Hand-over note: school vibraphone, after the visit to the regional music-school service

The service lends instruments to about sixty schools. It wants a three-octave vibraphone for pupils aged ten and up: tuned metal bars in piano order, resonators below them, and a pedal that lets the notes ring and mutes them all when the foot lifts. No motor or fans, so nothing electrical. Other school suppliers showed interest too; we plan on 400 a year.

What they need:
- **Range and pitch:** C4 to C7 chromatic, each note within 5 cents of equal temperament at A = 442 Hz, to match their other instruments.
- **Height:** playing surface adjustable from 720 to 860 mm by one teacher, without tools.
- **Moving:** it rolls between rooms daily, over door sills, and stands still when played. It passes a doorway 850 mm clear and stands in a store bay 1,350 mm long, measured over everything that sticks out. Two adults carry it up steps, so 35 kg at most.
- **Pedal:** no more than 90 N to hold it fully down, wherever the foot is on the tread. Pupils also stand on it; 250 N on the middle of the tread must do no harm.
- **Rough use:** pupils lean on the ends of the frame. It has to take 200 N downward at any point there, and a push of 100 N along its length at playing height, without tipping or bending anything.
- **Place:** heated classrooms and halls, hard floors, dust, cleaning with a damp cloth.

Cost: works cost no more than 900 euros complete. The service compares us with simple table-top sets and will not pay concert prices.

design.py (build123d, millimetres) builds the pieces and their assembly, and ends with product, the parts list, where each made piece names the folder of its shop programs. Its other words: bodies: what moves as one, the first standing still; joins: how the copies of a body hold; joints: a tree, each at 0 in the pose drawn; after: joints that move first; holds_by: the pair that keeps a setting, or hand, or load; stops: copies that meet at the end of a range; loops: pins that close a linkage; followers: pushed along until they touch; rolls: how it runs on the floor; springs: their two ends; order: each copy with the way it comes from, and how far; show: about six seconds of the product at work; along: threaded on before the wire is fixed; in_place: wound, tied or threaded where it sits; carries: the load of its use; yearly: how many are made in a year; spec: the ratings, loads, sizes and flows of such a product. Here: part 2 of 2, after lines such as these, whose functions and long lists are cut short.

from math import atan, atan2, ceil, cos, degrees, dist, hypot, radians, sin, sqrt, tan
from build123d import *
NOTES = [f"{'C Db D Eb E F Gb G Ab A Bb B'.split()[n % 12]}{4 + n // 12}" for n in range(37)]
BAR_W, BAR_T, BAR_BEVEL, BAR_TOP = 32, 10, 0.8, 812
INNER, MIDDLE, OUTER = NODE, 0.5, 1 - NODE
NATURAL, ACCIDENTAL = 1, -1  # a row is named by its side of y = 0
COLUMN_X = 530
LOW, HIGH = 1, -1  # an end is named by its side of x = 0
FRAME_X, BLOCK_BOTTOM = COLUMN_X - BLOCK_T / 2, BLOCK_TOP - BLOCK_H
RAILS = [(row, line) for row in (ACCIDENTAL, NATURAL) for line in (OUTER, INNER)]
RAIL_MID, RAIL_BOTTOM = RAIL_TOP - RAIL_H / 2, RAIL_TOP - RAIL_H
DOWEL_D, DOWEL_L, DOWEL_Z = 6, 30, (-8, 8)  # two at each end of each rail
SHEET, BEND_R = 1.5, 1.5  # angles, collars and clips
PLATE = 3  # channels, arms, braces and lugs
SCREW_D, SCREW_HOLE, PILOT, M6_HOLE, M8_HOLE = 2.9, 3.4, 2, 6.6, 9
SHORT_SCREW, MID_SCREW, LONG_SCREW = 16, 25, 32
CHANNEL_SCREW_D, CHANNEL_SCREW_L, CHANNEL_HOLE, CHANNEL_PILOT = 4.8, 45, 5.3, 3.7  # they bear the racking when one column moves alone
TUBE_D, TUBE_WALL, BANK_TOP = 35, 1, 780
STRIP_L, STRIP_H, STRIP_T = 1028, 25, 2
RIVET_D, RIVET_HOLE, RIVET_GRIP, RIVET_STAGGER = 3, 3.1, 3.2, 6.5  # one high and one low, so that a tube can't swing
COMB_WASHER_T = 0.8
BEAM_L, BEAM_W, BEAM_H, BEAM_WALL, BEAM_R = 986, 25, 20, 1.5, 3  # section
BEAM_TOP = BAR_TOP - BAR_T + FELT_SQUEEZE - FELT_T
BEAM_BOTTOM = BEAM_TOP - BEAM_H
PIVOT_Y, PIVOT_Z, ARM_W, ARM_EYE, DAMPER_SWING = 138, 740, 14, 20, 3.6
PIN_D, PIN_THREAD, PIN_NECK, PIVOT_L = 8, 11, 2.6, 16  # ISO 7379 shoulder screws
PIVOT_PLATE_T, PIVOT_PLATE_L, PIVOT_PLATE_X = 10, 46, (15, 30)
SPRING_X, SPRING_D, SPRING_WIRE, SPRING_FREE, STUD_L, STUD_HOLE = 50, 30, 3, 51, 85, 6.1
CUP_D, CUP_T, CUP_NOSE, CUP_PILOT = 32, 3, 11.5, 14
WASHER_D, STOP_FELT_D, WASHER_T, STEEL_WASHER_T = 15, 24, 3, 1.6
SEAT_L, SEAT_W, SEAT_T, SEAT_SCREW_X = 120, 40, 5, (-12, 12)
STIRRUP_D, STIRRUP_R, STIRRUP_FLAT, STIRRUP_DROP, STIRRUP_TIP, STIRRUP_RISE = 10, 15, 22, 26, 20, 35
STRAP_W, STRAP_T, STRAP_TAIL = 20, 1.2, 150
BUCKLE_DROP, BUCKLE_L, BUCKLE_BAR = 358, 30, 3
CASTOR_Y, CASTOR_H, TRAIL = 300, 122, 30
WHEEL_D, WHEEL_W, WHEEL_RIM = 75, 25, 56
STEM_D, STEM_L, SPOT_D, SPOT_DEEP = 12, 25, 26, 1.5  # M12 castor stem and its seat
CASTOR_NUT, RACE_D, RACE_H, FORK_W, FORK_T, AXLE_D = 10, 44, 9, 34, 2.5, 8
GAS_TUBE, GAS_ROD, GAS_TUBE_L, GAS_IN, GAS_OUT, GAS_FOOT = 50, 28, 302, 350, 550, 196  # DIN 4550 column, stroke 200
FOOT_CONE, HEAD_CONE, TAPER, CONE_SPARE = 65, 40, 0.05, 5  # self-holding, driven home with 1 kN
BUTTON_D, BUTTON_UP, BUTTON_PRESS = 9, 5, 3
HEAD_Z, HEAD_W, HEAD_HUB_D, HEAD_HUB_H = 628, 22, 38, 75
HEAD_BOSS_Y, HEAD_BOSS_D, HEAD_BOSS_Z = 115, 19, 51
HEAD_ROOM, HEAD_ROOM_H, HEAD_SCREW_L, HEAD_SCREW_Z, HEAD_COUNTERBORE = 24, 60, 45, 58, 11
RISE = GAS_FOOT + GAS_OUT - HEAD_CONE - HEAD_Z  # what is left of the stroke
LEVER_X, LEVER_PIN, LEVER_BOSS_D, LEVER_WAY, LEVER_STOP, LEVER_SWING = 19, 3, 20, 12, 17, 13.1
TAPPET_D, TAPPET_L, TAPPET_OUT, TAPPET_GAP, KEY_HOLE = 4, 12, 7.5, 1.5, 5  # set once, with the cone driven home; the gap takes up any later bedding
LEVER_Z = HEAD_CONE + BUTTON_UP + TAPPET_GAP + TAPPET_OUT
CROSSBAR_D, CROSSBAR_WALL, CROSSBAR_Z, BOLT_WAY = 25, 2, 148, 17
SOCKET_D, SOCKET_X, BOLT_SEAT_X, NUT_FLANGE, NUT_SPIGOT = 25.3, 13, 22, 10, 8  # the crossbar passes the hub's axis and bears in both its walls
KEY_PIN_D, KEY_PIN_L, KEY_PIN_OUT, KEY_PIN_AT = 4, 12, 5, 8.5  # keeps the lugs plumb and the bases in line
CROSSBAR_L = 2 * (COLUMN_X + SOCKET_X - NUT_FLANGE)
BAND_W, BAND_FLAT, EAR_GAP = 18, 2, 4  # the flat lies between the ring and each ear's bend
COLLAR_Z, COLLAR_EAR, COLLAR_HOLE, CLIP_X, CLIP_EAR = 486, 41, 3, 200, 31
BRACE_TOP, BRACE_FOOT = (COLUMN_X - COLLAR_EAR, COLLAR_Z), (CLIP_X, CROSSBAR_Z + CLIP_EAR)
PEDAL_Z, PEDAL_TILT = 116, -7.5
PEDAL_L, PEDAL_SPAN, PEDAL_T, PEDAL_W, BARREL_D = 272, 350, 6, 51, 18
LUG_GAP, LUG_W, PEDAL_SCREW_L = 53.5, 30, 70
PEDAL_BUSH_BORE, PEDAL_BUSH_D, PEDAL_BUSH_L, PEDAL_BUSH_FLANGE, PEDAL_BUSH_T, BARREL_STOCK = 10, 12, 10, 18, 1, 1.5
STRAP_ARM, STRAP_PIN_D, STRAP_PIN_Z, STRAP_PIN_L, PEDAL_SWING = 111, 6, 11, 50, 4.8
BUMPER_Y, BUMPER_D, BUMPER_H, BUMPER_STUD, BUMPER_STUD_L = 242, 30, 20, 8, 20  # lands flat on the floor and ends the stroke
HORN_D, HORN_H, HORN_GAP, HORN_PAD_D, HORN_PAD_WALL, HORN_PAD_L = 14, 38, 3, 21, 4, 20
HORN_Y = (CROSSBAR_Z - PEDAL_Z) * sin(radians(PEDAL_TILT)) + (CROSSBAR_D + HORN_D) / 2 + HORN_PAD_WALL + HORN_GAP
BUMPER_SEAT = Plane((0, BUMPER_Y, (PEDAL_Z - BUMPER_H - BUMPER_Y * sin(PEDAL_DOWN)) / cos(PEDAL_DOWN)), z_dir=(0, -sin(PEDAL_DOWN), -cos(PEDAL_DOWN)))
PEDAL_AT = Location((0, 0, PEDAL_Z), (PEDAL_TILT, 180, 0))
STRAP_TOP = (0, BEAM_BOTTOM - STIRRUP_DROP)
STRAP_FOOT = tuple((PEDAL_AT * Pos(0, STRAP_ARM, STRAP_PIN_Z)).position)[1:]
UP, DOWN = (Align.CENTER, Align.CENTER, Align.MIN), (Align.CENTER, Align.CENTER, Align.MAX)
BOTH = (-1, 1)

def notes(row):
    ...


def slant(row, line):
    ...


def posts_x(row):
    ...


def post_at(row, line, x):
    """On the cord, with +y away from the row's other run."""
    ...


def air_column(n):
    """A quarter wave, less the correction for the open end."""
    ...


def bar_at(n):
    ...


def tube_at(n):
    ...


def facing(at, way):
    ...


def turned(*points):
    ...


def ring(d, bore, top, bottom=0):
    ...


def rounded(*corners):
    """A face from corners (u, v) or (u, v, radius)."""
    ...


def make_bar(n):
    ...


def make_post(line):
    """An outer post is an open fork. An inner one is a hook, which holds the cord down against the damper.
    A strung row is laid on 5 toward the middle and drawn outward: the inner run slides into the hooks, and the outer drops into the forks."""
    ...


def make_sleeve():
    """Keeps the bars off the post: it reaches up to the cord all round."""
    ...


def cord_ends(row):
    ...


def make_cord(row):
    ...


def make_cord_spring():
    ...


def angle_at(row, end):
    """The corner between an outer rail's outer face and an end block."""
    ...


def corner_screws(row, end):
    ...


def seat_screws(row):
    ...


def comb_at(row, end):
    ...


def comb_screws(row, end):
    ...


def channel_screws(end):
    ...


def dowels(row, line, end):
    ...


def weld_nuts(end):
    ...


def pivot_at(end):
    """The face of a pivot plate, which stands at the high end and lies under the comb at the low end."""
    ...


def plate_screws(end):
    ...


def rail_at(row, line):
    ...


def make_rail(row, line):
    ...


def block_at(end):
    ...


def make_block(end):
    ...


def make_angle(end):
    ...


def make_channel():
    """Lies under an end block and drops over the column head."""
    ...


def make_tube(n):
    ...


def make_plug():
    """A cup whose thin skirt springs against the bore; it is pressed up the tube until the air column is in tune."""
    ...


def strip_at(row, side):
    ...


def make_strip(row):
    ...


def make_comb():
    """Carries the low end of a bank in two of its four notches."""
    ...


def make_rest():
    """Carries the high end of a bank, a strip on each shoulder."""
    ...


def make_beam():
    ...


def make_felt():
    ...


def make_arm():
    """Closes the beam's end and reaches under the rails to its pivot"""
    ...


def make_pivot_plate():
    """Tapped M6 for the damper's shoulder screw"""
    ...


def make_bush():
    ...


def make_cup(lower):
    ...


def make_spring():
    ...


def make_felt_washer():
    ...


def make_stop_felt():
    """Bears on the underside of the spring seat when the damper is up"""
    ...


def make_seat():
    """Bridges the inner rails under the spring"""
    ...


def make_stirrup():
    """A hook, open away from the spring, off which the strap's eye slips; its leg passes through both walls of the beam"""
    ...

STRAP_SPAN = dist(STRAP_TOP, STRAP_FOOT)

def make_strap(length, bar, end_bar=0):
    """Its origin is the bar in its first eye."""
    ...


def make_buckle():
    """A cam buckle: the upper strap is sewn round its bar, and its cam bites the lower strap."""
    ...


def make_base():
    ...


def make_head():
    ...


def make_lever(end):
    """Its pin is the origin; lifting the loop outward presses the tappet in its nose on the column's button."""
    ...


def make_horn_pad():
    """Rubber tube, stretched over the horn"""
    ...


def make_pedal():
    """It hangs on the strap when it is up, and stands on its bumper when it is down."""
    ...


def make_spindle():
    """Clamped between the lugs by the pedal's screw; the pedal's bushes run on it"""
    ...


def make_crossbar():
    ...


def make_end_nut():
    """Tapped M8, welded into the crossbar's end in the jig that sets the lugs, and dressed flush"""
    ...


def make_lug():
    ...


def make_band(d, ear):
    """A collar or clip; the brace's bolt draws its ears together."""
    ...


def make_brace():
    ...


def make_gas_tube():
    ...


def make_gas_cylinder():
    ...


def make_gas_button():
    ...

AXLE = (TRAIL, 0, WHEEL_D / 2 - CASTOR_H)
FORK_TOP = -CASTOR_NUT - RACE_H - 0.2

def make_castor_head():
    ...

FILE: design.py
def make_castor_fork(brake):
    top, r = FORK_TOP - RACE_H, RACE_D / 2
    with BuildPart() as fork:
        with BuildSketch(Plane.XZ):
            add(rounded((-r + 2, top, 2), (-r + 2, top - 22, 20), (TRAIL - 6, AXLE[2] - 10, 5), (TRAIL + 9, AXLE[2] - 10, 7), (TRAIL + 4, top - 8, 4), (r, top, 2)))
        extrude(amount=FORK_W / 2, both=True)
        with BuildSketch(Plane.XZ):
            Polygon((-RACE_D, top - FORK_T), (-RACE_D, -CASTOR_H), (RACE_D, -CASTOR_H), (RACE_D, top - 11), (r + 4, top - 11), (r - 2, top - FORK_T), align=None)
        extrude(amount=FORK_W / 2 - FORK_T, both=True, mode=Mode.SUBTRACT)
        with Locations((0, 0, FORK_TOP)):
            race = Cylinder(r, RACE_H, align=DOWN, mode=Mode.PRIVATE)
        add(race.fillet(4, race.edges().filter_by(GeomType.CIRCLE)))
        with Locations(Location(AXLE, (90, 0, 0))):
            Cylinder(6.5, FORK_W + 8)
            Cylinder(6.5, FORK_W - 2 * FORK_T, mode=Mode.SUBTRACT)
            Cylinder(AXLE_D / 2, FORK_W)
        if brake:  # its treadle
            with BuildSketch(Plane.XZ):
                Polygon((r, top - 6), (55, top - 6), (78, top - 14), (78, top - 11), (55, top - 3), (r, top - 3), align=None)
            extrude(amount=FORK_W / 2 - FORK_T, both=True)
        Cylinder(STEM_D / 2 + 0.1, CASTOR_H, mode=Mode.SUBTRACT)
    return fork.part


def make_castor_wheel():
    half = [(AXLE_D / 2 + 0.1, FORK_W / 2 - FORK_T - 0.2), (9, FORK_W / 2 - FORK_T - 0.2), (10, 10), (WHEEL_RIM / 2 - 4, 10), (WHEEL_RIM / 2 - 3, WHEEL_W / 2), (WHEEL_RIM / 2, WHEEL_W / 2)]
    return turned(*[(r, -z) for r, z in half], *reversed(half))


def make_castor_tyre():
    with BuildPart() as tyre:
        add(ring(WHEEL_D, WHEEL_RIM, WHEEL_W / 2, -WHEEL_W / 2))
        fillet(tyre.edges().filter_by(GeomType.CIRCLE).sort_by(SortBy.RADIUS)[-2:], 7)
    return tyre.part


def make_pedal_bush():
    """Its flange seats on z = 0."""
    bore, r, flange, end = PEDAL_BUSH_BORE / 2, PEDAL_BUSH_D / 2, PEDAL_BUSH_FLANGE / 2, PEDAL_BUSH_T - PEDAL_BUSH_L
    return turned((bore, end), (r - 0.5, end), (r, end + 0.8), (r, 0), (flange, 0), (flange, PEDAL_BUSH_T), (bore, PEDAL_BUSH_T))


def make_bumper_stud():
    r, plate = BUMPER_STUD / 2, BUMPER_D / 2 - 1
    return turned((0, -2), (plate, -2), (plate, 0), (r, 0), (r, BUMPER_STUD_L - 0.8), (r - 0.8, BUMPER_STUD_L), (0, BUMPER_STUD_L))


def make_bumper():
    r = BUMPER_D / 2
    with BuildPart() as bumper:
        add(turned((0, -BUMPER_H), (0.84 * r, -BUMPER_H), (r, 0), (r - 1, 0), (r - 1, -2), (0, -2)))
        fillet(bumper.edges().group_by(Axis.Z)[0], 1.8)
    return bumper.part


def make_socket_screw(d, length, head, height, key, crown=0.6, shoulder=0):
    """The head bears on z = 0. A shoulder screw's thread begins below its shoulder and neck."""
    neck = [(2.3, -shoulder), (2.3, -shoulder - PIN_NECK), (d / 2, -shoulder - PIN_NECK)]
    body = [(PIN_D / 2, 0), (PIN_D / 2, -shoulder), *neck] if shoulder else [(d / 2, 0)]
    with BuildPart() as screw:
        add(turned((0, height), (head / 2 - crown, height), (head / 2, height - crown), (head / 2, 0), *body, (d / 2, 0.6 - length), (d / 2 - 0.6, -length), (0, -length)))
        with BuildSketch(Plane.XY.offset(height)):
            RegularPolygon(key / 2, 6, major_radius=False)
        extrude(amount=-0.55 * height, mode=Mode.SUBTRACT)
    return screw.part


def make_pan_screw(length, d=SCREW_D):
    r, head, high = d / 2, 0.95 * d, 0.83 * d
    with BuildPart() as screw:
        add(turned((0, high), (0.65 * head, high), (head, 0.55 * high), (head, 0), (r, 0), (r, 0.8 * d - length), (0.1 * d, -length), (0, -length)))
        with BuildSketch(Plane.XY.offset(high)):
            Rectangle(d, d / 4)
            Rectangle(d / 4, d)
        extrude(amount=-0.55 * high, mode=Mode.SUBTRACT)
    return screw.part


def make_nut(height, collar=0):
    with BuildPart() as nut:
        with BuildSketch():
            RegularPolygon(5, 6, major_radius=False)
        extrude(amount=height)
        Cylinder(4.5, height + collar, align=UP)
        Cylinder(3, 20, mode=Mode.SUBTRACT)
    return nut.part


def make_rivet():
    head = [(0, 1.8), (1.4, 1.45), (2.2, 0.8), (2.6, 0), (RIVET_D / 2, 0)]
    return turned(*head, *[(r, -RIVET_GRIP - z) for r, z in reversed(head)])


def make_pin(d, length):
    r, z = d / 2, length / 2
    return turned((0, -z), (0.7 * r, -z), (r, 0.3 * r - z), (r, z - 0.3 * r), (0.7 * r, z), (0, z))


def make_threaded(d, length):
    return turned((0, 0), (d / 2, 0), (d / 2, 0.12 * d - length), (0.39 * d, -length), (0, -length))


# ---- Places; whatever stands at both ends is listed high end first
def column_at(end, z):
    return Location((end * COLUMN_X, 0, z), (0, 0, 90 - 90 * end))


def on_rod(z, way=-1):
    return facing((SPRING_X, 0, z), (0, 0, way))


CASTORS = [Location((end * COLUMN_X, side * CASTOR_Y, CASTOR_H), (0, 0, 90 * side)) for side in BOTH for end in BOTH]
POSTS = {line: [(row, line, x) for row in BOTH for x in posts_x(row)] for line in (OUTER, INNER)}
END_NUTS = [Plane((end * CROSSBAR_L / 2, 0, CROSSBAR_Z), x_dir=(0, 0, -1), z_dir=(-end, 0, 0)).location for end in BOTH]
RIVETS = [(n, side) for n in range(len(NOTES)) for side in BOTH]
BRACE_BOLTS = [(end * x, z) for end in BOTH for x, z in (BRACE_TOP, BRACE_FOOT)]
BRACE_SLOPE = degrees(atan2(BRACE_TOP[1] - BRACE_FOOT[1], BRACE_TOP[0] - BRACE_FOOT[0]))
STRAP_AT = Location((0, *STRAP_TOP), (degrees(atan2(STRAP_FOOT[0], STRAP_TOP[1] - STRAP_FOOT[1])), 0, 0))
EAR_Y, NUT_Z, LUG_X = EAR_GAP / 2 + SHEET, RAIL_BOTTOM - SEAT_T - WASHER_T, (LUG_GAP + PLATE) / 2
LUG_FACE = LUG_GAP / 2 + PLATE

if __name__ == "__main__":
    post, hook_post, sleeve, plug, rivet, dowel, base, head = make_post(OUTER), make_post(INNER), make_sleeve(), make_plug(), make_rivet(), make_pin(DOWEL_D, DOWEL_L), make_base(), make_head()
    short_screw, mid_screw, long_screw = map(make_pan_screw, (SHORT_SCREW, MID_SCREW, LONG_SCREW))
    assembly = Compound(children=[
        *[column_at(end, CASTOR_H) * base for end in BOTH],  # Base
        *[at * make_castor_head() for at in CASTORS[:2]],  # Castor head
        *[at * make_castor_head() for at in CASTORS[2:]],  # Brake castor head
        *[at * make_castor_fork(False) for at in CASTORS[:2]],  # Castor fork
        *[at * make_castor_fork(True) for at in CASTORS[2:]],  # Brake castor fork
        *[at * Location(AXLE, (90, 0, 0)) * make_castor_wheel() for at in CASTORS[:2]],  # Castor wheel
        *[at * Location(AXLE, (90, 0, 0)) * make_castor_wheel() for at in CASTORS[2:]],  # Brake castor wheel
        *[at * Location(AXLE, (90, 0, 0)) * make_castor_tyre() for at in CASTORS[:2]],  # Castor tyre
        *[at * Location(AXLE, (90, 0, 0)) * make_castor_tyre() for at in CASTORS[2:]],  # Brake castor tyre
        Location((0, 0, CROSSBAR_Z), (0, 90, 0)) * make_crossbar(),  # Crossbar-1
        *[at * make_end_nut() for at in END_NUTS],  # End nut
        *[at * Pos(KEY_PIN_AT, 0, KEY_PIN_L / 2 - KEY_PIN_OUT - NUT_FLANGE) * make_pin(KEY_PIN_D, KEY_PIN_L) for at in END_NUTS],  # Key pin
        *[facing((end * (COLUMN_X + BOLT_SEAT_X), 0, CROSSBAR_Z), (end, 0, 0)) * ring(16, 8.4, STEEL_WASHER_T) for end in BOTH],  # Crossbar washer
        *[facing((end * (COLUMN_X + BOLT_SEAT_X + STEEL_WASHER_T), 0, CROSSBAR_Z), (end, 0, 0)) * make_socket_screw(8, 25, 13, 8, 6) for end in BOTH],  # Crossbar screw
        *[Plane.YZ.location * Pos(0, PEDAL_Z, side * LUG_X) * make_lug() for side in BOTH],  # Lug
        PEDAL_AT * make_pedal(),  # Pedal-1
        *[facing((side * PEDAL_W / 2, 0, PEDAL_Z), (side, 0, 0)) * make_pedal_bush() for side in BOTH],  # Pedal bush
        PEDAL_AT * BUMPER_SEAT.location * make_bumper(),  # Bumper-1
        PEDAL_AT * BUMPER_SEAT.location * make_bumper_stud(),  # Bumper stud-1
        PEDAL_AT * Pos(0, HORN_Y, -HORN_H) * make_horn_pad(),  # Horn pad-1
        facing((0, *STRAP_FOOT), (1, 0, 0)) * make_pin(STRAP_PIN_D, STRAP_PIN_L),  # Strap pin-1
        facing((0, 0, PEDAL_Z), (1, 0, 0)) * make_spindle(),  # Spindle-1
        facing((-LUG_FACE, 0, PEDAL_Z), (-1, 0, 0)) * make_socket_screw(6, PEDAL_SCREW_L, 10, 6, 5),  # Pedal screw-1

        *[column_at(end, GAS_FOOT) * make_gas_tube() for end in BOTH],  # Column tube
        *[column_at(end, GAS_FOOT - RISE) * make_gas_cylinder() for end in BOTH],  # Column cylinder
        *[column_at(end, GAS_FOOT - RISE) * make_gas_button() for end in BOTH],  # Column button
        *[column_at(end, COLLAR_Z) * Rot(0, 0, 180) * make_band(GAS_TUBE, COLLAR_EAR) for end in BOTH],  # Collar
        *[Location((end * CLIP_X, 0, CROSSBAR_Z), (0, -90, 0)) * make_band(CROSSBAR_D, CLIP_EAR) for end in BOTH],  # Clip
        *[Location((end * (BRACE_TOP[0] + CLIP_X) / 2, 0, (COLLAR_Z + BRACE_FOOT[1]) / 2), (90, 0, end * BRACE_SLOPE)) * make_brace() for end in BOTH],  # Brace
        *[facing((x, -EAR_Y, z), (0, -1, 0)) * make_socket_screw(6, 16, 10.5, 3.3, 4, crown=2.6) for x, z in BRACE_BOLTS],  # Brace screw
        *[facing((x, EAR_Y, z), (0, 1, 0)) * make_nut(5.2, 1.8) for x, z in BRACE_BOLTS],  # Stop nut
        facing((LUG_FACE, 0, PEDAL_Z), (1, 0, 0)) * ring(12, 6.4, STEEL_WASHER_T),  # Washer-1
        facing((LUG_FACE + STEEL_WASHER_T, 0, PEDAL_Z), (1, 0, 0)) * make_nut(5.2, 1.8),  # Stop nut-5
        *[column_at(end, HEAD_Z) * head for end in BOTH],  # Head
        column_at(HIGH, HEAD_Z + LEVER_Z) * Pos(LEVER_X, 0, 0) * make_lever(HIGH),  # High lever-1
        column_at(LOW, HEAD_Z + LEVER_Z) * Pos(LEVER_X, 0, 0) * make_lever(LOW),  # Low lever-1
        *[facing((end * (COLUMN_X + LEVER_X), 0, HEAD_Z + LEVER_Z), (0, 1, 0)) * make_pin(LEVER_PIN, LEVER_BOSS_D) for end in BOTH],  # Lever pin
        *[column_at(end, HEAD_Z + LEVER_Z - TAPPET_OUT + TAPPET_L) * make_threaded(TAPPET_D, TAPPET_L) for end in BOTH],  # Tappet
        *[facing((end * COLUMN_X, side * HEAD_BOSS_Y, HEAD_Z + HEAD_SCREW_Z), (0, 0, -1)) * make_socket_screw(6, HEAD_SCREW_L, 10, 6, 5) for end in BOTH for side in BOTH],  # Head screw
        *[column_at(end, BLOCK_BOTTOM) * make_channel() for end in BOTH],  # Channel
        block_at(HIGH) * make_block(HIGH),  # High block-1
        block_at(LOW) * make_block(LOW),  # Low block-1
        rail_at(*RAILS[0]) * make_rail(*RAILS[0]),  # Front rail-1
        rail_at(*RAILS[1]) * make_rail(*RAILS[1]),  # Inner front rail-1
        rail_at(*RAILS[2]) * make_rail(*RAILS[2]),  # Back rail-1
        rail_at(*RAILS[3]) * make_rail(*RAILS[3]),  # Inner back rail-1
        *[at * dowel for end in BOTH for rail in RAILS for at in dowels(*rail, end)],  # Dowel
        *[at * Rot(180, 0, 0) * make_nut(5.2) for end in BOTH for at in weld_nuts(end)],  # Weld nut
        *[pivot_at(end) * make_pivot_plate() for end in BOTH],  # Pivot plate
        *[at * long_screw for end in BOTH for at in plate_screws(end)],  # Plate screw
        *[angle_at(row, HIGH) * make_angle(HIGH) for row in BOTH],  # High angle
        *[angle_at(row, LOW) * make_angle(LOW) for row in BOTH],  # Low angle
        *[at * short_screw for end in BOTH for row in BOTH for at in corner_screws(row, end)],  # Angle screw
        *[at * make_pan_screw(CHANNEL_SCREW_L, CHANNEL_SCREW_D) for end in BOTH for at in channel_screws(end)],  # Channel screw
        *[post_at(*place) * post for place in POSTS[OUTER]],  # Post
        *[post_at(*place) * hook_post for place in POSTS[INNER]],  # Hook post
        *[post_at(*place) * sleeve for place in POSTS[OUTER] + POSTS[INNER]],  # Sleeve
        *[comb_at(row, HIGH) * make_rest() for row in BOTH],  # Rest
        *[comb_at(row, LOW) * make_comb() for row in BOTH],  # Comb
        *[at * long_screw for end in BOTH for row in BOTH for at in comb_screws(row, end)],  # Comb screw
        *[at * ring(9, 3.2, 0, -COMB_WASHER_T) for end in BOTH for row in BOTH for at in comb_screws(row, end)],  # Comb washer
        Pos(0, 0, BEAM_BOTTOM) * make_beam(),  # Beam-1
        Pos(0, 0, BEAM_TOP) * make_felt(),  # Felt-1
        *[Plane.YZ.location * Pos(PIVOT_Y, PIVOT_Z, end * (BEAM_L + PLATE) / 2) * make_arm() for end in BOTH],  # Arm
        *[pivot_at(end) * make_bush() for end in BOTH],  # Bush
        *[pivot_at(end) * Pos(0, 0, PIVOT_L) * make_socket_screw(6, PIVOT_L + PIN_THREAD, 13, 5.5, 4, shoulder=PIVOT_L) for end in BOTH],  # Pivot screw
        Pos(0, 0, BEAM_BOTTOM) * make_stirrup(),  # Stirrup-1
        on_rod(BEAM_TOP, 1) * make_threaded(6, STUD_L),  # Stud-1
        on_rod(BEAM_BOTTOM) * make_cup(False),  # Upper cup-1
        on_rod(RAIL_BOTTOM, 1) * make_cup(True),  # Lower cup-1
        on_rod(RAIL_BOTTOM + CUP_T, 1) * make_spring(),  # Damper spring-1
        on_rod(BEAM_BOTTOM - CUP_T - CUP_NOSE) * make_felt_washer(),  # Felt washer-1
        on_rod(RAIL_BOTTOM - SEAT_T) * make_stop_felt(),  # Stop felt-1
        on_rod(NUT_Z) * ring(18, 6.4, STEEL_WASHER_T),  # Stop washer-1
        on_rod(NUT_Z - STEEL_WASHER_T) * make_nut(5.2),  # Setting nut-1
        on_rod(NUT_Z - STEEL_WASHER_T - 5.2) * make_nut(3),  # Lock nut-1
        Pos(SPRING_X, 0, RAIL_BOTTOM - SEAT_T) * make_seat(),  # Spring seat-1
        *[at * mid_screw for row in BOTH for at in seat_screws(row)],  # Seat screw
        STRAP_AT * Rot(0, 180, 0) * make_strap(BUCKLE_DROP, STIRRUP_D, BUCKLE_BAR),  # Upper strap-1
        STRAP_AT * Location((0, 0, -STRAP_SPAN), (0, 0, 180)) * make_strap(STRAP_SPAN - BUCKLE_DROP + STRAP_TAIL, STRAP_PIN_D),  # Lower strap-1
        STRAP_AT * Pos(0, 0, -BUCKLE_DROP) * make_buckle(),  # Buckle-1
        *[strip_at(ACCIDENTAL, side) * make_strip(ACCIDENTAL) for side in BOTH],  # Front strip
        *[strip_at(NATURAL, side) * make_strip(NATURAL) for side in BOTH],  # Back strip
        *[tube_at(n) * Pos(0, 0, -air_column(n)) * plug for n in range(len(NOTES))],  # Plug
        *[tube_at(n) * facing((0, side * (TUBE_D / 2 + STRIP_T), side * RIVET_STAGGER - STRIP_H / 2), (0, side, 0)) * rivet for n, side in RIVETS],  # Rivet
        make_cord(ACCIDENTAL),  # Front cord-1
        make_cord(NATURAL),  # Back cord-1
        *[Location(cord_ends(row)[0], (-90 * row, 0, 0)) * make_cord_spring() for row in BOTH],  # Cord spring
        tube_at(0) * make_tube(0),  # Tube C4-1
        tube_at(1) * make_tube(1),  # Tube Db4-1
        tube_at(2) * make_tube(2),  # Tube D4-1
        tube_at(3) * make_tube(3),  # Tube Eb4-1
        tube_at(4) * make_tube(4),  # Tube E4-1
        tube_at(5) * make_tube(5),  # Tube F4-1
        tube_at(6) * make_tube(6),  # Tube Gb4-1
        tube_at(7) * make_tube(7),  # Tube G4-1
        tube_at(8) * make_tube(8),  # Tube Ab4-1
        tube_at(9) * make_tube(9),  # Tube A4-1
        tube_at(10) * make_tube(10),  # Tube Bb4-1
        tube_at(11) * make_tube(11),  # Tube B4-1
        tube_at(12) * make_tube(12),  # Tube C5-1
        tube_at(13) * make_tube(13),  # Tube Db5-1
        tube_at(14) * make_tube(14),  # Tube D5-1
        tube_at(15) * make_tube(15),  # Tube Eb5-1
        tube_at(16) * make_tube(16),  # Tube E5-1
        tube_at(17) * make_tube(17),  # Tube F5-1
        tube_at(18) * make_tube(18),  # Tube Gb5-1
        tube_at(19) * make_tube(19),  # Tube G5-1
        tube_at(20) * make_tube(20),  # Tube Ab5-1
        tube_at(21) * make_tube(21),  # Tube A5-1
        tube_at(22) * make_tube(22),  # Tube Bb5-1
        tube_at(23) * make_tube(23),  # Tube B5-1
        tube_at(24) * make_tube(24),  # Tube C6-1
        tube_at(25) * make_tube(25),  # Tube Db6-1
        tube_at(26) * make_tube(26),  # Tube D6-1
        tube_at(27) * make_tube(27),  # Tube Eb6-1
        tube_at(28) * make_tube(28),  # Tube E6-1
        tube_at(29) * make_tube(29),  # Tube F6-1
        tube_at(30) * make_tube(30),  # Tube Gb6-1
        tube_at(31) * make_tube(31),  # Tube G6-1
        tube_at(32) * make_tube(32),  # Tube Ab6-1
        tube_at(33) * make_tube(33),  # Tube A6-1
        tube_at(34) * make_tube(34),  # Tube Bb6-1
        tube_at(35) * make_tube(35),  # Tube B6-1
        tube_at(36) * make_tube(36),  # Tube C7-1
        bar_at(0) * make_bar(0),  # Bar C4-1
        bar_at(1) * make_bar(1),  # Bar Db4-1
        bar_at(2) * make_bar(2),  # Bar D4-1
        bar_at(3) * make_bar(3),  # Bar Eb4-1
        bar_at(4) * make_bar(4),  # Bar E4-1
        bar_at(5) * make_bar(5),  # Bar F4-1
        bar_at(6) * make_bar(6),  # Bar Gb4-1
        bar_at(7) * make_bar(7),  # Bar G4-1
        bar_at(8) * make_bar(8),  # Bar Ab4-1
        bar_at(9) * make_bar(9),  # Bar A4-1
        bar_at(10) * make_bar(10),  # Bar Bb4-1
        bar_at(11) * make_bar(11),  # Bar B4-1
        bar_at(12) * make_bar(12),  # Bar C5-1
        bar_at(13) * make_bar(13),  # Bar Db5-1
        bar_at(14) * make_bar(14),  # Bar D5-1
        bar_at(15) * make_bar(15),  # Bar Eb5-1
        bar_at(16) * make_bar(16),  # Bar E5-1
        bar_at(17) * make_bar(17),  # Bar F5-1
        bar_at(18) * make_bar(18),  # Bar Gb5-1
        bar_at(19) * make_bar(19),  # Bar G5-1
        bar_at(20) * make_bar(20),  # Bar Ab5-1
        bar_at(21) * make_bar(21),  # Bar A5-1
        bar_at(22) * make_bar(22),  # Bar Bb5-1
        bar_at(23) * make_bar(23),  # Bar B5-1
        bar_at(24) * make_bar(24),  # Bar C6-1
        bar_at(25) * make_bar(25),  # Bar Db6-1
        bar_at(26) * make_bar(26),  # Bar D6-1
        bar_at(27) * make_bar(27),  # Bar Eb6-1
        bar_at(28) * make_bar(28),  # Bar E6-1
        bar_at(29) * make_bar(29),  # Bar F6-1
        bar_at(30) * make_bar(30),  # Bar Gb6-1
        bar_at(31) * make_bar(31),  # Bar G6-1
        bar_at(32) * make_bar(32),  # Bar Ab6-1
        bar_at(33) * make_bar(33),  # Bar A6-1
        bar_at(34) * make_bar(34),  # Bar Bb6-1
        bar_at(35) * make_bar(35),  # Bar B6-1
        bar_at(36) * make_bar(36),  # Bar C7-1
    ])


def copies(name, last, first=1):
    return [f"{name}-{k}" for k in range(first, last + 1)]


def made(folder, material, finish, **more):
    return {"folder": folder, "material": material, "finish": finish, **more}


def unit(name, material, finish, grams, **more):
    return {"bought": name, "material": material, "finish": finish, "grams": grams, **more}


def thread(male, d, pitch, z0, z1):
    return {"male": male, "d": d, "pitch": pitch, "from": [0, 0, z0], "to": [0, 0, z1]}


BLACK, STEEL, CAST, ALLOY = "#262628 paint", "mild steel S235", "aluminium A356", "aluminium 6063-T6"
COLUMN = "lockable chair gas spring DIN 4550, 50/28, stroke 200, 350 to 550 mm, rigid locking, 100 N"  # the two just float the keyboard
CASTOR = {"Castor": "swivel castor 75 x 25, stem M12 x 25, 122 high, 60 kg", "Brake castor": "swivel castor 75 x 25, stem M12 x 25, 122 high, brake, 60 kg"}
CASTOR_COPIES = [(kind, k) for kind in CASTOR for k in (1, 2)]
CORD = {ACCIDENTAL: "Front cord-1", NATURAL: "Back cord-1"}
STRIP = {ACCIDENTAL: "Front strip", NATURAL: "Back strip"}
RAIL = ["Front rail-1", "Inner front rail-1", "Back rail-1", "Inner back rail-1"]
BLOCK = ["High block-1", "Low block-1"]
POST = {OUTER: copies("Post", len(POSTS[OUTER])), INNER: copies("Hook post", len(POSTS[INNER]))}
SLEEVES = copies("Sleeve", len(POST[OUTER] + POST[INNER]))
BUMPER = "rubber foot with stud 30 x 20, M8 x 20, 39 kg"
BUCKLE_STRAP = "cam buckle 20 mm, 200 kg, sewn to 0.36 m of polyester webbing with an eye"
BARS, TUBES = ([f"{kind} {note}-1" for note in NOTES] for kind in ("Bar", "Tube"))
DAMPER = ["Beam-1", "Felt-1", *copies("Arm", 2), *copies("Bush", 2), "Stirrup-1", "Stud-1", "Upper cup-1", "Felt washer-1", "Stop felt-1", "Stop washer-1", "Setting nut-1", "Lock nut-1"]
KEYBOARD = [*BARS, *TUBES, *RAIL, *BLOCK, *POST[OUTER], *POST[INNER], *SLEEVES, *CORD.values(), "Lower cup-1", "Damper spring-1", "Spring seat-1"] + [copy for name, count in {
    "Column cylinder": 2, "Head": 2, "Lever pin": 2, "Head screw": 4, "Channel": 2, "Dowel": 16, "Weld nut": 4, "Pivot plate": 2, "Plate screw": 4, "High angle": 2, "Low angle": 2, "Angle screw": 16,
    "Channel screw": 8, "Rest": 2, "Comb": 2, "Comb screw": 8, "Comb washer": 8, "Pivot screw": 2, "Seat screw": 4, "Front strip": 2,
    "Back strip": 2, "Plug": len(NOTES), "Rivet": len(RIVETS), "Cord spring": 2}.items() for copy in copies(name, count)]
HEIGHTS = [RISE - GAS_OUT + GAS_IN, RISE]
PLAYING = {"height": 0, "buckle": 0}  # columns locked and buckle shut
RAISING = {"high lever": LEVER_SWING, "low lever": LEVER_SWING, "pedal": 0, "damper": 0}  # valves open; the strap runs through its buckle
X, Y, Z = Vector(1, 0, 0), Vector(0, 1, 0), Vector(0, 0, 1)


def put(names, way=None, travel=40):
    names = [names] if isinstance(names, str) else names
    return {"put": names, "from": way, "travel": travel} if way else {"put": names}


def bank_steps(row):
    across = Vector(-sin(slant(row, MIDDLE)), cos(slant(row, MIDDLE)), 0)
    return [put(f"{STRIP[row]}-1"), put([TUBES[n] for n in notes(row)], across), put(f"{STRIP[row]}-2", across),
            *[put([f"Rivet-{RIVETS.index((n, side)) + 1}" for n in notes(row)], across * side, 15) for side in BOTH],
            put([f"Plug-{n + 1}" for n in notes(row)], -Z, 45)]


product = {
    "name": "Pedal metallophone, three octaves",
    "yearly": 400,
    "pieces": {
        # Bars are drawn in tune; the tuner sands the last hundredths out of each arch by hand
        # Long sawn and laser-cut pieces are brushed free of burrs before coating
        **{f"Bar {note}": made(f"bar_{note.lower()}", "aluminium 6061-T6", "#eef0f2 aluminium") for note in NOTES},
        **{f"Tube {note}": made(f"tube_{note.lower()}", ALLOY, BLACK) for note in NOTES},
        "Post": made("post", "zinc", "dark grey paint"),
        "Hook post": made("hook_post", "zinc", "dark grey paint"),
        "Sleeve": made("sleeve", "rubber EPDM", "black rubber"),
        "Plug": made("plug", "PP", "black plastic", flexible=True),
        "Front strip": made("front_strip", ALLOY, BLACK),
        "Back strip": made("back_strip", ALLOY, BLACK),
        "Comb": made("comb", "rubber EPDM", "#8e9194 rubber"),
        "Rest": made("rest", "rubber EPDM", "black rubber"),
        "Front rail": made("front_rail", "maple", BLACK),
        "Inner front rail": made("inner_front_rail", "maple", BLACK),
        "Back rail": made("back_rail", "maple", BLACK),
        "Inner back rail": made("inner_back_rail", "maple", BLACK),
        "High block": made("high_block", "maple", BLACK),
        "Low block": made("low_block", "maple", BLACK),
        "High angle": made("high_angle", "steel DC01", BLACK),
        "Low angle": made("low_angle", "steel DC01", BLACK),
        "Channel": made("channel", STEEL, BLACK),
        "Beam": made("beam", STEEL, BLACK),
        "Felt": made("felt", "felt", "#202024 felt"),
        "Arm": made("arm", STEEL, BLACK),
        "Pivot plate": made("pivot_plate", STEEL, BLACK, threads=[thread(False, 6, 1, 0, -PIVOT_PLATE_T)]),
        "Bush": made("bush", "acetal (POM)", "black plastic"),
        "Stirrup": made("stirrup", STEEL, BLACK),
        "Upper cup": made("upper_cup", "acetal (POM)", "black plastic"),
        "Lower cup": made("lower_cup", "acetal (POM)", "black plastic"),
        "Felt washer": made("felt_washer", "felt", "#202024 felt"),
        "Stop felt": made("stop_felt", "felt", "#202024 felt"),
        "Spring seat": made("spring_seat", STEEL, BLACK),
        "Damper spring": made("damper_spring", "stainless steel 304", "stainless steel"),
        "Cord spring": made("cord_spring", "stainless steel 304", "stainless steel"),
        "Base": made("base", CAST, BLACK),  # the foundry heat-treats all three castings to T6 before machining
        "Head": made("head", CAST, BLACK),
        "Pedal": made("pedal", CAST, BLACK),
        "High lever": made("high_lever", "stainless steel 304", "chrome"),
        "Low lever": made("low_lever", "stainless steel 304", "chrome"),
        "Crossbar": made("crossbar", STEEL, BLACK),
        "End nut": made("end_nut", STEEL, BLACK),
        "Lug": made("lug", STEEL, BLACK),
        "Horn pad": made("horn_pad", "rubber EPDM", "black rubber"),
        "Spindle": made("spindle", "stainless steel 304", "stainless steel"),
        "Collar": made("collar", "steel DC01", BLACK),
        "Clip": made("clip", "steel DC01", BLACK),
        "Brace": made("brace", STEEL, BLACK),
        "Column tube": unit(COLUMN, "steel, painted", BLACK, 634),
        "Column cylinder": unit(COLUMN, "steel", "chrome", 738),
        "Column button": unit(COLUMN, "zinc steel", "zinc steel", 6),
        **{f"{kind} head": unit(name, "zinc steel", "zinc steel", 90, threads=[thread(True, STEM_D, 1.75, 0, STEM_L)]) for kind, name in CASTOR.items()},
        **{f"{kind} fork": unit(name, "zinc steel", "zinc steel", 160) for kind, name in CASTOR.items()},
        **{f"{kind} wheel": unit(name, "PP", "#e0e0de plastic", 45) for kind, name in CASTOR.items()},
        **{f"{kind} tyre": unit(name, "rubber", "#5c5a57 rubber", 55) for kind, name in CASTOR.items()},
        "Front cord": unit("braided polyester cord 4 mm", "fabric", "#7a1f22 fabric", 20),
        "Back cord": unit("braided polyester cord 4 mm", "fabric", "#7a1f22 fabric", 22),
        "Upper strap": unit(BUCKLE_STRAP, "fabric", "#202024 fabric", 10),
        "Lower strap": unit("polyester webbing 20 mm x 0.46 m, with a sewn eye", "fabric", "#202024 fabric", 10),
        "Buckle": unit(BUCKLE_STRAP, "zinc", BLACK, 25),
        "Rivet": {"bought": f"RIVET {RIVET_D}x{RIVET_GRIP}", "material": "aluminium", "finish": BLACK},
        "Dowel": unit("wood dowel 6 x 30, beech, plain", "beech", "beech", 0.6),
        "Stud": {"bought": f"ROD M6x{STUD_L}", "material": STEEL, "finish": "steel"},
        "Lever pin": unit("spring pin 3 x 20, ISO 8752", "spring steel", "blackened steel", 0.7),
        "Tappet": {"bought": f"ISO4026 M{TAPPET_D}x{TAPPET_L}"},
        "Strap pin": unit("spring pin 6 x 50, ISO 8752", "spring steel", "blackened steel", 7),
        "Pivot screw": unit("ISO 7379 shoulder screw 8 x 16, M6", "alloy steel 12.9", "blackened steel", 13, threads=[thread(True, 6, 1, -PIVOT_L - PIN_NECK, -PIVOT_L - PIN_THREAD)]),
        "Key pin": unit("spring pin 4 x 12, ISO 8752", "spring steel", "blackened steel", 0.8),

        "Pedal bush": unit("flanged plain bush 10 x 12 x 10, flange 18, plastic", "filled pa6 with solid lubricant", "dark grey plastic", 0.7),
        "Bumper": unit(BUMPER, "rubber", "black rubber", 13),
        "Bumper stud": unit(BUMPER, "zinc steel", "zinc steel", 16, threads=[thread(True, BUMPER_STUD, 1.25, 0, BUMPER_STUD_L)]),
        "Pedal screw": {"bought": f"ISO4762 M6x{PEDAL_SCREW_L}", "finish": "blackened steel"},
        "Crossbar screw": {"bought": "ISO4762 M8x25", "finish": "blackened steel"},
        "Crossbar washer": {"bought": "ISO7089 M8", "finish": "blackened steel"},
        "Channel screw": {"bought": f"TAPPING {CHANNEL_SCREW_D}x{CHANNEL_SCREW_L}", "finish": "blackened steel"},
        "Comb washer": unit("large washer ISO 7093 M3, 9 x 0.8", "zinc steel", "zinc steel", 0.35),
        "Head screw": {"bought": f"ISO4762 M6x{HEAD_SCREW_L}", "finish": "blackened steel"},
        "Brace screw": {"bought": "ISO7380 M6x16", "finish": "blackened steel"},
        "Stop nut": {"bought": "ISO7040 M6", "finish": "blackened steel"},
        "Weld nut": {"bought": "ISO4032 M6", "finish": BLACK},  # unplated, tacked on and coated with the channel
        "Setting nut": {"bought": "ISO4032 M6"},
        "Lock nut": {"bought": "ISO4035 M6"},
        "Washer": {"bought": "ISO7089 M6", "finish": "blackened steel"},
        "Stop washer": unit("large washer ISO 7093 M6, 18 x 1.6", "zinc steel", "zinc steel", 2.8),
        **{f"{use} screw": {"bought": f"TAPPING {SCREW_D}x{length}", "finish": "blackened steel"} for use, length in (
            ("Angle", SHORT_SCREW), ("Plate", LONG_SCREW), ("Seat", MID_SCREW), ("Comb", LONG_SCREW))},
    },
    "bodies": {
        "stand": ["Base-1"], "keyboard": KEYBOARD, "damper": DAMPER, "pedal": ["Pedal-1", "Strap pin-1", "Horn pad-1", "Bumper-1", "Bumper stud-1", *copies("Pedal bush", 2)],
        "lower strap": ["Lower strap-1"], "upper strap": ["Upper strap-1", "Buckle-1"],
        "high lever": ["High lever-1", "Tappet-1"], "low lever": ["Low lever-1", "Tappet-2"], "high button": ["Column button-1"], "low button": ["Column button-2"],
        **{f"fork {i}": [f"{kind} fork-{k}"] for i, (kind, k) in enumerate(CASTOR_COPIES, 1)},
        **{f"wheel {i}": [f"{kind} wheel-{k}", f"{kind} tyre-{k}"] for i, (kind, k) in enumerate(CASTOR_COPIES, 1)},
    },
    "joins": [
        # Castor stems, tappets, and the crossbar, head and pivot screws also take medium threadlocker
        # The columns sit in self-holding cones rather than parallel press fits
        *[[f"{a}-{k}", f"{b}-{k}", how] for k in (1, 2) for a, b, how in (
            ("Column tube", "Base", "press"), ("Column cylinder", "Head", "press"), ("Lever pin", "Head", "press"), ("Collar", "Column tube", "clamp"), ("Bush", "Arm", "press"), ("Key pin", "End nut", "press"))],
        *[[f"{a}-{k}", b, how] for k in (1, 2) for a, b, how in (
            ("End nut", "Crossbar-1", "weld"), ("Lug", "Crossbar-1", "weld"), ("Arm", "Beam-1", "weld"), ("Clip", "Crossbar-1", "clamp"), ("Pedal bush", "Pedal-1", "press"))],
        *[[nut, f"Channel-{i // 2 + 1}", "weld"] for i, nut in enumerate(copies("Weld nut", 4))], ["Strap pin-1", "Pedal-1", "press"], ["Horn pad-1", "Pedal-1", "press"],
        ["Stirrup-1", "Beam-1", "weld"], ["Stud-1", "Beam-1", "weld"],  # both are plug-welded from above and dressed flush
        ["Felt-1", "Beam-1", "glue"],
        *[[f"Dowel-{i + 1}", wood, "glue"] for i in range(16) for wood in (BLOCK[i // 8], RAIL[i % 8 // 2])],
        *[[post, RAIL[RAILS.index(place[:2])], "glue"] for line in POSTS for post, place in zip(POST[line], POSTS[line])],
        *[[f"Plug-{n}", tube, "press"] for n, tube in enumerate(TUBES, 1)],
        *[[f"{STRIP[row]}-{k}", f"{seat}-{i}", "rests"] for i, row in enumerate(BOTH, 1) for k in (1, 2) for seat in ("Rest", "Comb")],
        *[[CORD[row], f"Cord spring-{i}", "tie"] for i, row in enumerate(BOTH, 1)],
    ],
    "joints": [
        {"name": "height", "type": "slide", "on": "stand", "moves": "keyboard", "at": [COLUMN_X, 0, GAS_FOOT + GAS_TUBE_L], "axis": Z, "range": HEIGHTS,
         "after": RAISING, "holds_by": ["Column tube-2", "Column cylinder-2"]},
        # The foot holds pedal and damper down and the damper spring returns both; the stroke ends with the bumper on the floor
        {"name": "pedal", "type": "hinge", "on": "stand", "moves": "pedal", "at": [0, 0, PEDAL_Z], "axis": -X, "range": [0, PEDAL_SWING], "after": PLAYING, "holds_by": "hand"},
        {"name": "damper", "type": "hinge", "on": "keyboard", "moves": "damper", "at": [0, PIVOT_Y, PIVOT_Z], "axis": X, "range": [0, DAMPER_SWING], "after": PLAYING, "holds_by": "hand"},
        {"name": "strap", "type": "hinge", "on": "pedal", "moves": "lower strap", "at": [0, *STRAP_FOOT], "axis": X},
        {"name": "buckle", "type": "slide", "on": "lower strap", "moves": "upper strap", "at": (STRAP_AT * Pos(0, 0, -BUCKLE_DROP)).position, "axis": Plane(STRAP_AT).z_dir,
         "range": [dist((0, STRAP_TOP[1] + h), STRAP_FOOT) - STRAP_SPAN for h in HEIGHTS], "after": RAISING, "holds_by": ["Buckle-1", "Lower strap-1"]},
        *[{"name": f"{name} lever", "type": "hinge", "on": "keyboard", "moves": f"{name} lever", "at": [end * (COLUMN_X + LEVER_X), 0, HEAD_Z + LEVER_Z], "axis": Y * -end, "range": [0, LEVER_SWING]} for name, end in (("high", HIGH), ("low", LOW))],
        *[{"name": f"{name} button", "type": "slide", "on": "keyboard", "moves": f"{name} button", "at": [end * COLUMN_X, 0, HEAD_Z + HEAD_CONE], "axis": Z, "range": [-BUTTON_PRESS, 0]} for name, end in (("high", HIGH), ("low", LOW))],
        *[{"name": f"swivel {i}", "type": "hinge", "on": "stand", "moves": f"fork {i}", "at": at.position, "axis": Z} for i, at in enumerate(CASTORS, 1)],
        *[{"name": f"wheel {i}", "type": "hinge", "on": f"fork {i}", "moves": f"wheel {i}", "at": (at * Pos(AXLE)).position, "axis": X} for i, at in enumerate(CASTORS, 1)],
    ],
    "stops": [
        *[{"joint": joint, "at": 0, "between": ["Stop felt-1", "Spring seat-1"]} for joint in ("damper", "pedal")],
        *[{"joint": f"{name.lower()} lever", "at": at, "between": [f"{name} lever-1", f"Head-{k}"]} for k, name in ((1, "High"), (2, "Low")) for at in (0, LEVER_SWING)],
    ],
    "followers": [{"joint": f"{name.lower()} button", "between": [f"Column button-{k}", f"Tappet-{k}"], "toward": 1} for k, name in ((1, "High"), (2, "Low"))],
    "loops": [{"between": ["upper strap", "damper"], "at": [0, *STRAP_TOP], "axis": X}],
    "springs": [{"copy": "Damper spring-1", "from": ["keyboard", [SPRING_X, 0, RAIL_BOTTOM + CUP_T]], "to": ["damper", [SPRING_X, 0, BEAM_BOTTOM - CUP_T]]}],
    "rolls": {"along": Y, "wheels": [[f"wheel {i}", f"{kind} tyre-{k}"] for i, (kind, k) in enumerate(CASTOR_COPIES, 1)]},
    "order": [
        {"group": "crossbar", "steps": [
            put("Crossbar-1"), put("End nut-1", -X), put("End nut-2", X), put(copies("Lug", 2), -Z), put("Key pin-1", -X), put("Key pin-2", X), put("Clip-1", -X, 380), put("Clip-2", X, 380)]},
        put("@crossbar"), *[put(f"{name}-{k}", X * end, 60) for k, end in enumerate(BOTH, 1) for name in ("Base", "Crossbar washer", "Crossbar screw")],
        *[put([f"{kind} {part}-{k}" for part in ("head", "fork", "wheel", "tyre")], -Z) for kind, k in CASTOR_COPIES],
        {"group": "pedal", "steps": [
            put("Pedal-1"), put("Pedal bush-1", -X), put("Pedal bush-2", X), put("Spindle-1", X, 60),
            put("Horn pad-1", -Plane(PEDAL_AT).z_dir), put(["Bumper-1", "Bumper stud-1"], -Plane(PEDAL_AT * BUMPER_SEAT.location).z_dir)]},
        put("@pedal", Y), put("Pedal screw-1", -X, 80), put("Washer-1", X), put("Stop nut-5", X),
        # On the bench the head lies on its pads, on the anvil, and the locked column is pressed into it; the tappet is set after that
        *[{"group": f"column {k}", "steps": [
            put(f"Head-{k}"), put(f"{name} lever-1", X * end, 60), put(f"Lever pin-{k}", -Y), put([f"Column {part}-{k}" for part in ("tube", "cylinder", "button")], -Z, 60),
            put(f"Tappet-{k}", Z, 60), put(f"Collar-{k}", -Z, 310)]} for k, name, end in ((1, "High", HIGH), (2, "Low", LOW))],
        put("@column 1", Z, 90), put("@column 2", Z, 90),
        put("Brace-1", Vector(1, 0, 1)), put("Brace-2", Vector(-1, 0, 1)), put(copies("Brace screw", 4), -Y), put(copies("Stop nut", 4), Y),
        {"group": "damper", "steps": [
            put("Beam-1"), put("Arm-1", -X), put("Arm-2", X), put("Stirrup-1", -Z), put("Stud-1", -Z), put("Bush-1", -X), put("Bush-2", X), put("Felt-1", Z),
            put("Upper cup-1", -Z, 70), put("Felt washer-1", -Z, 70)]},
        *[{"group": f"channel {k}", "steps": [put(f"Channel-{k}"), put(copies("Weld nut", 2 * k, 2 * k - 1), Z)]} for k in (1, 2)],
        {"group": "frame", "steps": [
            put(BLOCK[0]), put("Pivot plate-1", X), put(copies("Plate screw", 2), X), put(copies("High angle", 2), X),
            put([f"Angle screw-{k}" for k in (1, 2, 5, 6)], X), put(copies("Dowel", 8), X), put(copies("Rest", 2), X), put(copies("Comb washer", 4), X), put(copies("Comb screw", 4), X),
            put(RAIL, X, 20), put(copies("Dowel", 16, 9), X), put(BLOCK[1], X), put("Pivot plate-2", -X), put(copies("Plate screw", 4, 3), -X), put(copies("Low angle", 2), Z, 70),
            *[put(f"Angle screw-{k}", Plane(at).z_dir, 20) for k, at in enumerate((at for end in BOTH for row in BOTH for at in corner_screws(row, end)), 1) if k not in (1, 2, 5, 6)],
            put(copies("Comb", 2), -X), put(copies("Comb washer", 8, 5), -X), put(copies("Comb screw", 8, 5), -X),
            put("@channel 1", -Z), put("@channel 2", -Z), put(copies("Channel screw", 8), -Z, 50),
            put(POST[OUTER] + POST[INNER], Z), put(SLEEVES, Z),
            put("@damper", -Z, 110), put("Pivot screw-1", X), put("Pivot screw-2", -X),
            *[put(name, -Z, 70) for name in ("Damper spring-1", "Lower cup-1", "Spring seat-1", copies("Seat screw", 4), "Stop felt-1", "Stop washer-1", "Setting nut-1", "Lock nut-1")]]},
        put("@frame", Z), put(copies("Head screw", 4), -Z, 60),
        *[step for row in BOTH for step in ({"group": f"{STRIP[row]} bank", "steps": bank_steps(row)}, put(f"@{STRIP[row]} bank", Z, 400))],
        put(BARS, Z), *[{"put": [cord], "in_place": "threaded"} for cord in CORD.values()], put(copies("Cord spring", 2), Z),
        {"put": ["Upper strap-1", "Buckle-1"], "along": "Stirrup-1"},  # its eye slips over the stirrup's open end
        {"put": ["Lower strap-1"], "in_place": "threaded"}, put("Strap pin-1", -X, 60),  # through the sewn eye, its slot turned away from the webbing
    ],
    "show": [
        *[{"move": {**PLAYING, "pedal": angle}, "seconds": 1.5} for angle in (PEDAL_SWING, 0)],
        {"move": RAISING, "seconds": 0.6}, {"move": {**RAISING, "height": 40}, "seconds": 1.4},
    ],
    "carries": [{"on": BLOCK, "newtons": 200}],
    "spec": {"size": [1140, 750, BAR_TOP], "work": [{"drive": "pedal", "by": "foot", "out": "damper", "travel": DAMPER_SWING}], "loads": [{"joint": "pedal", "newtons": 250}]},
}
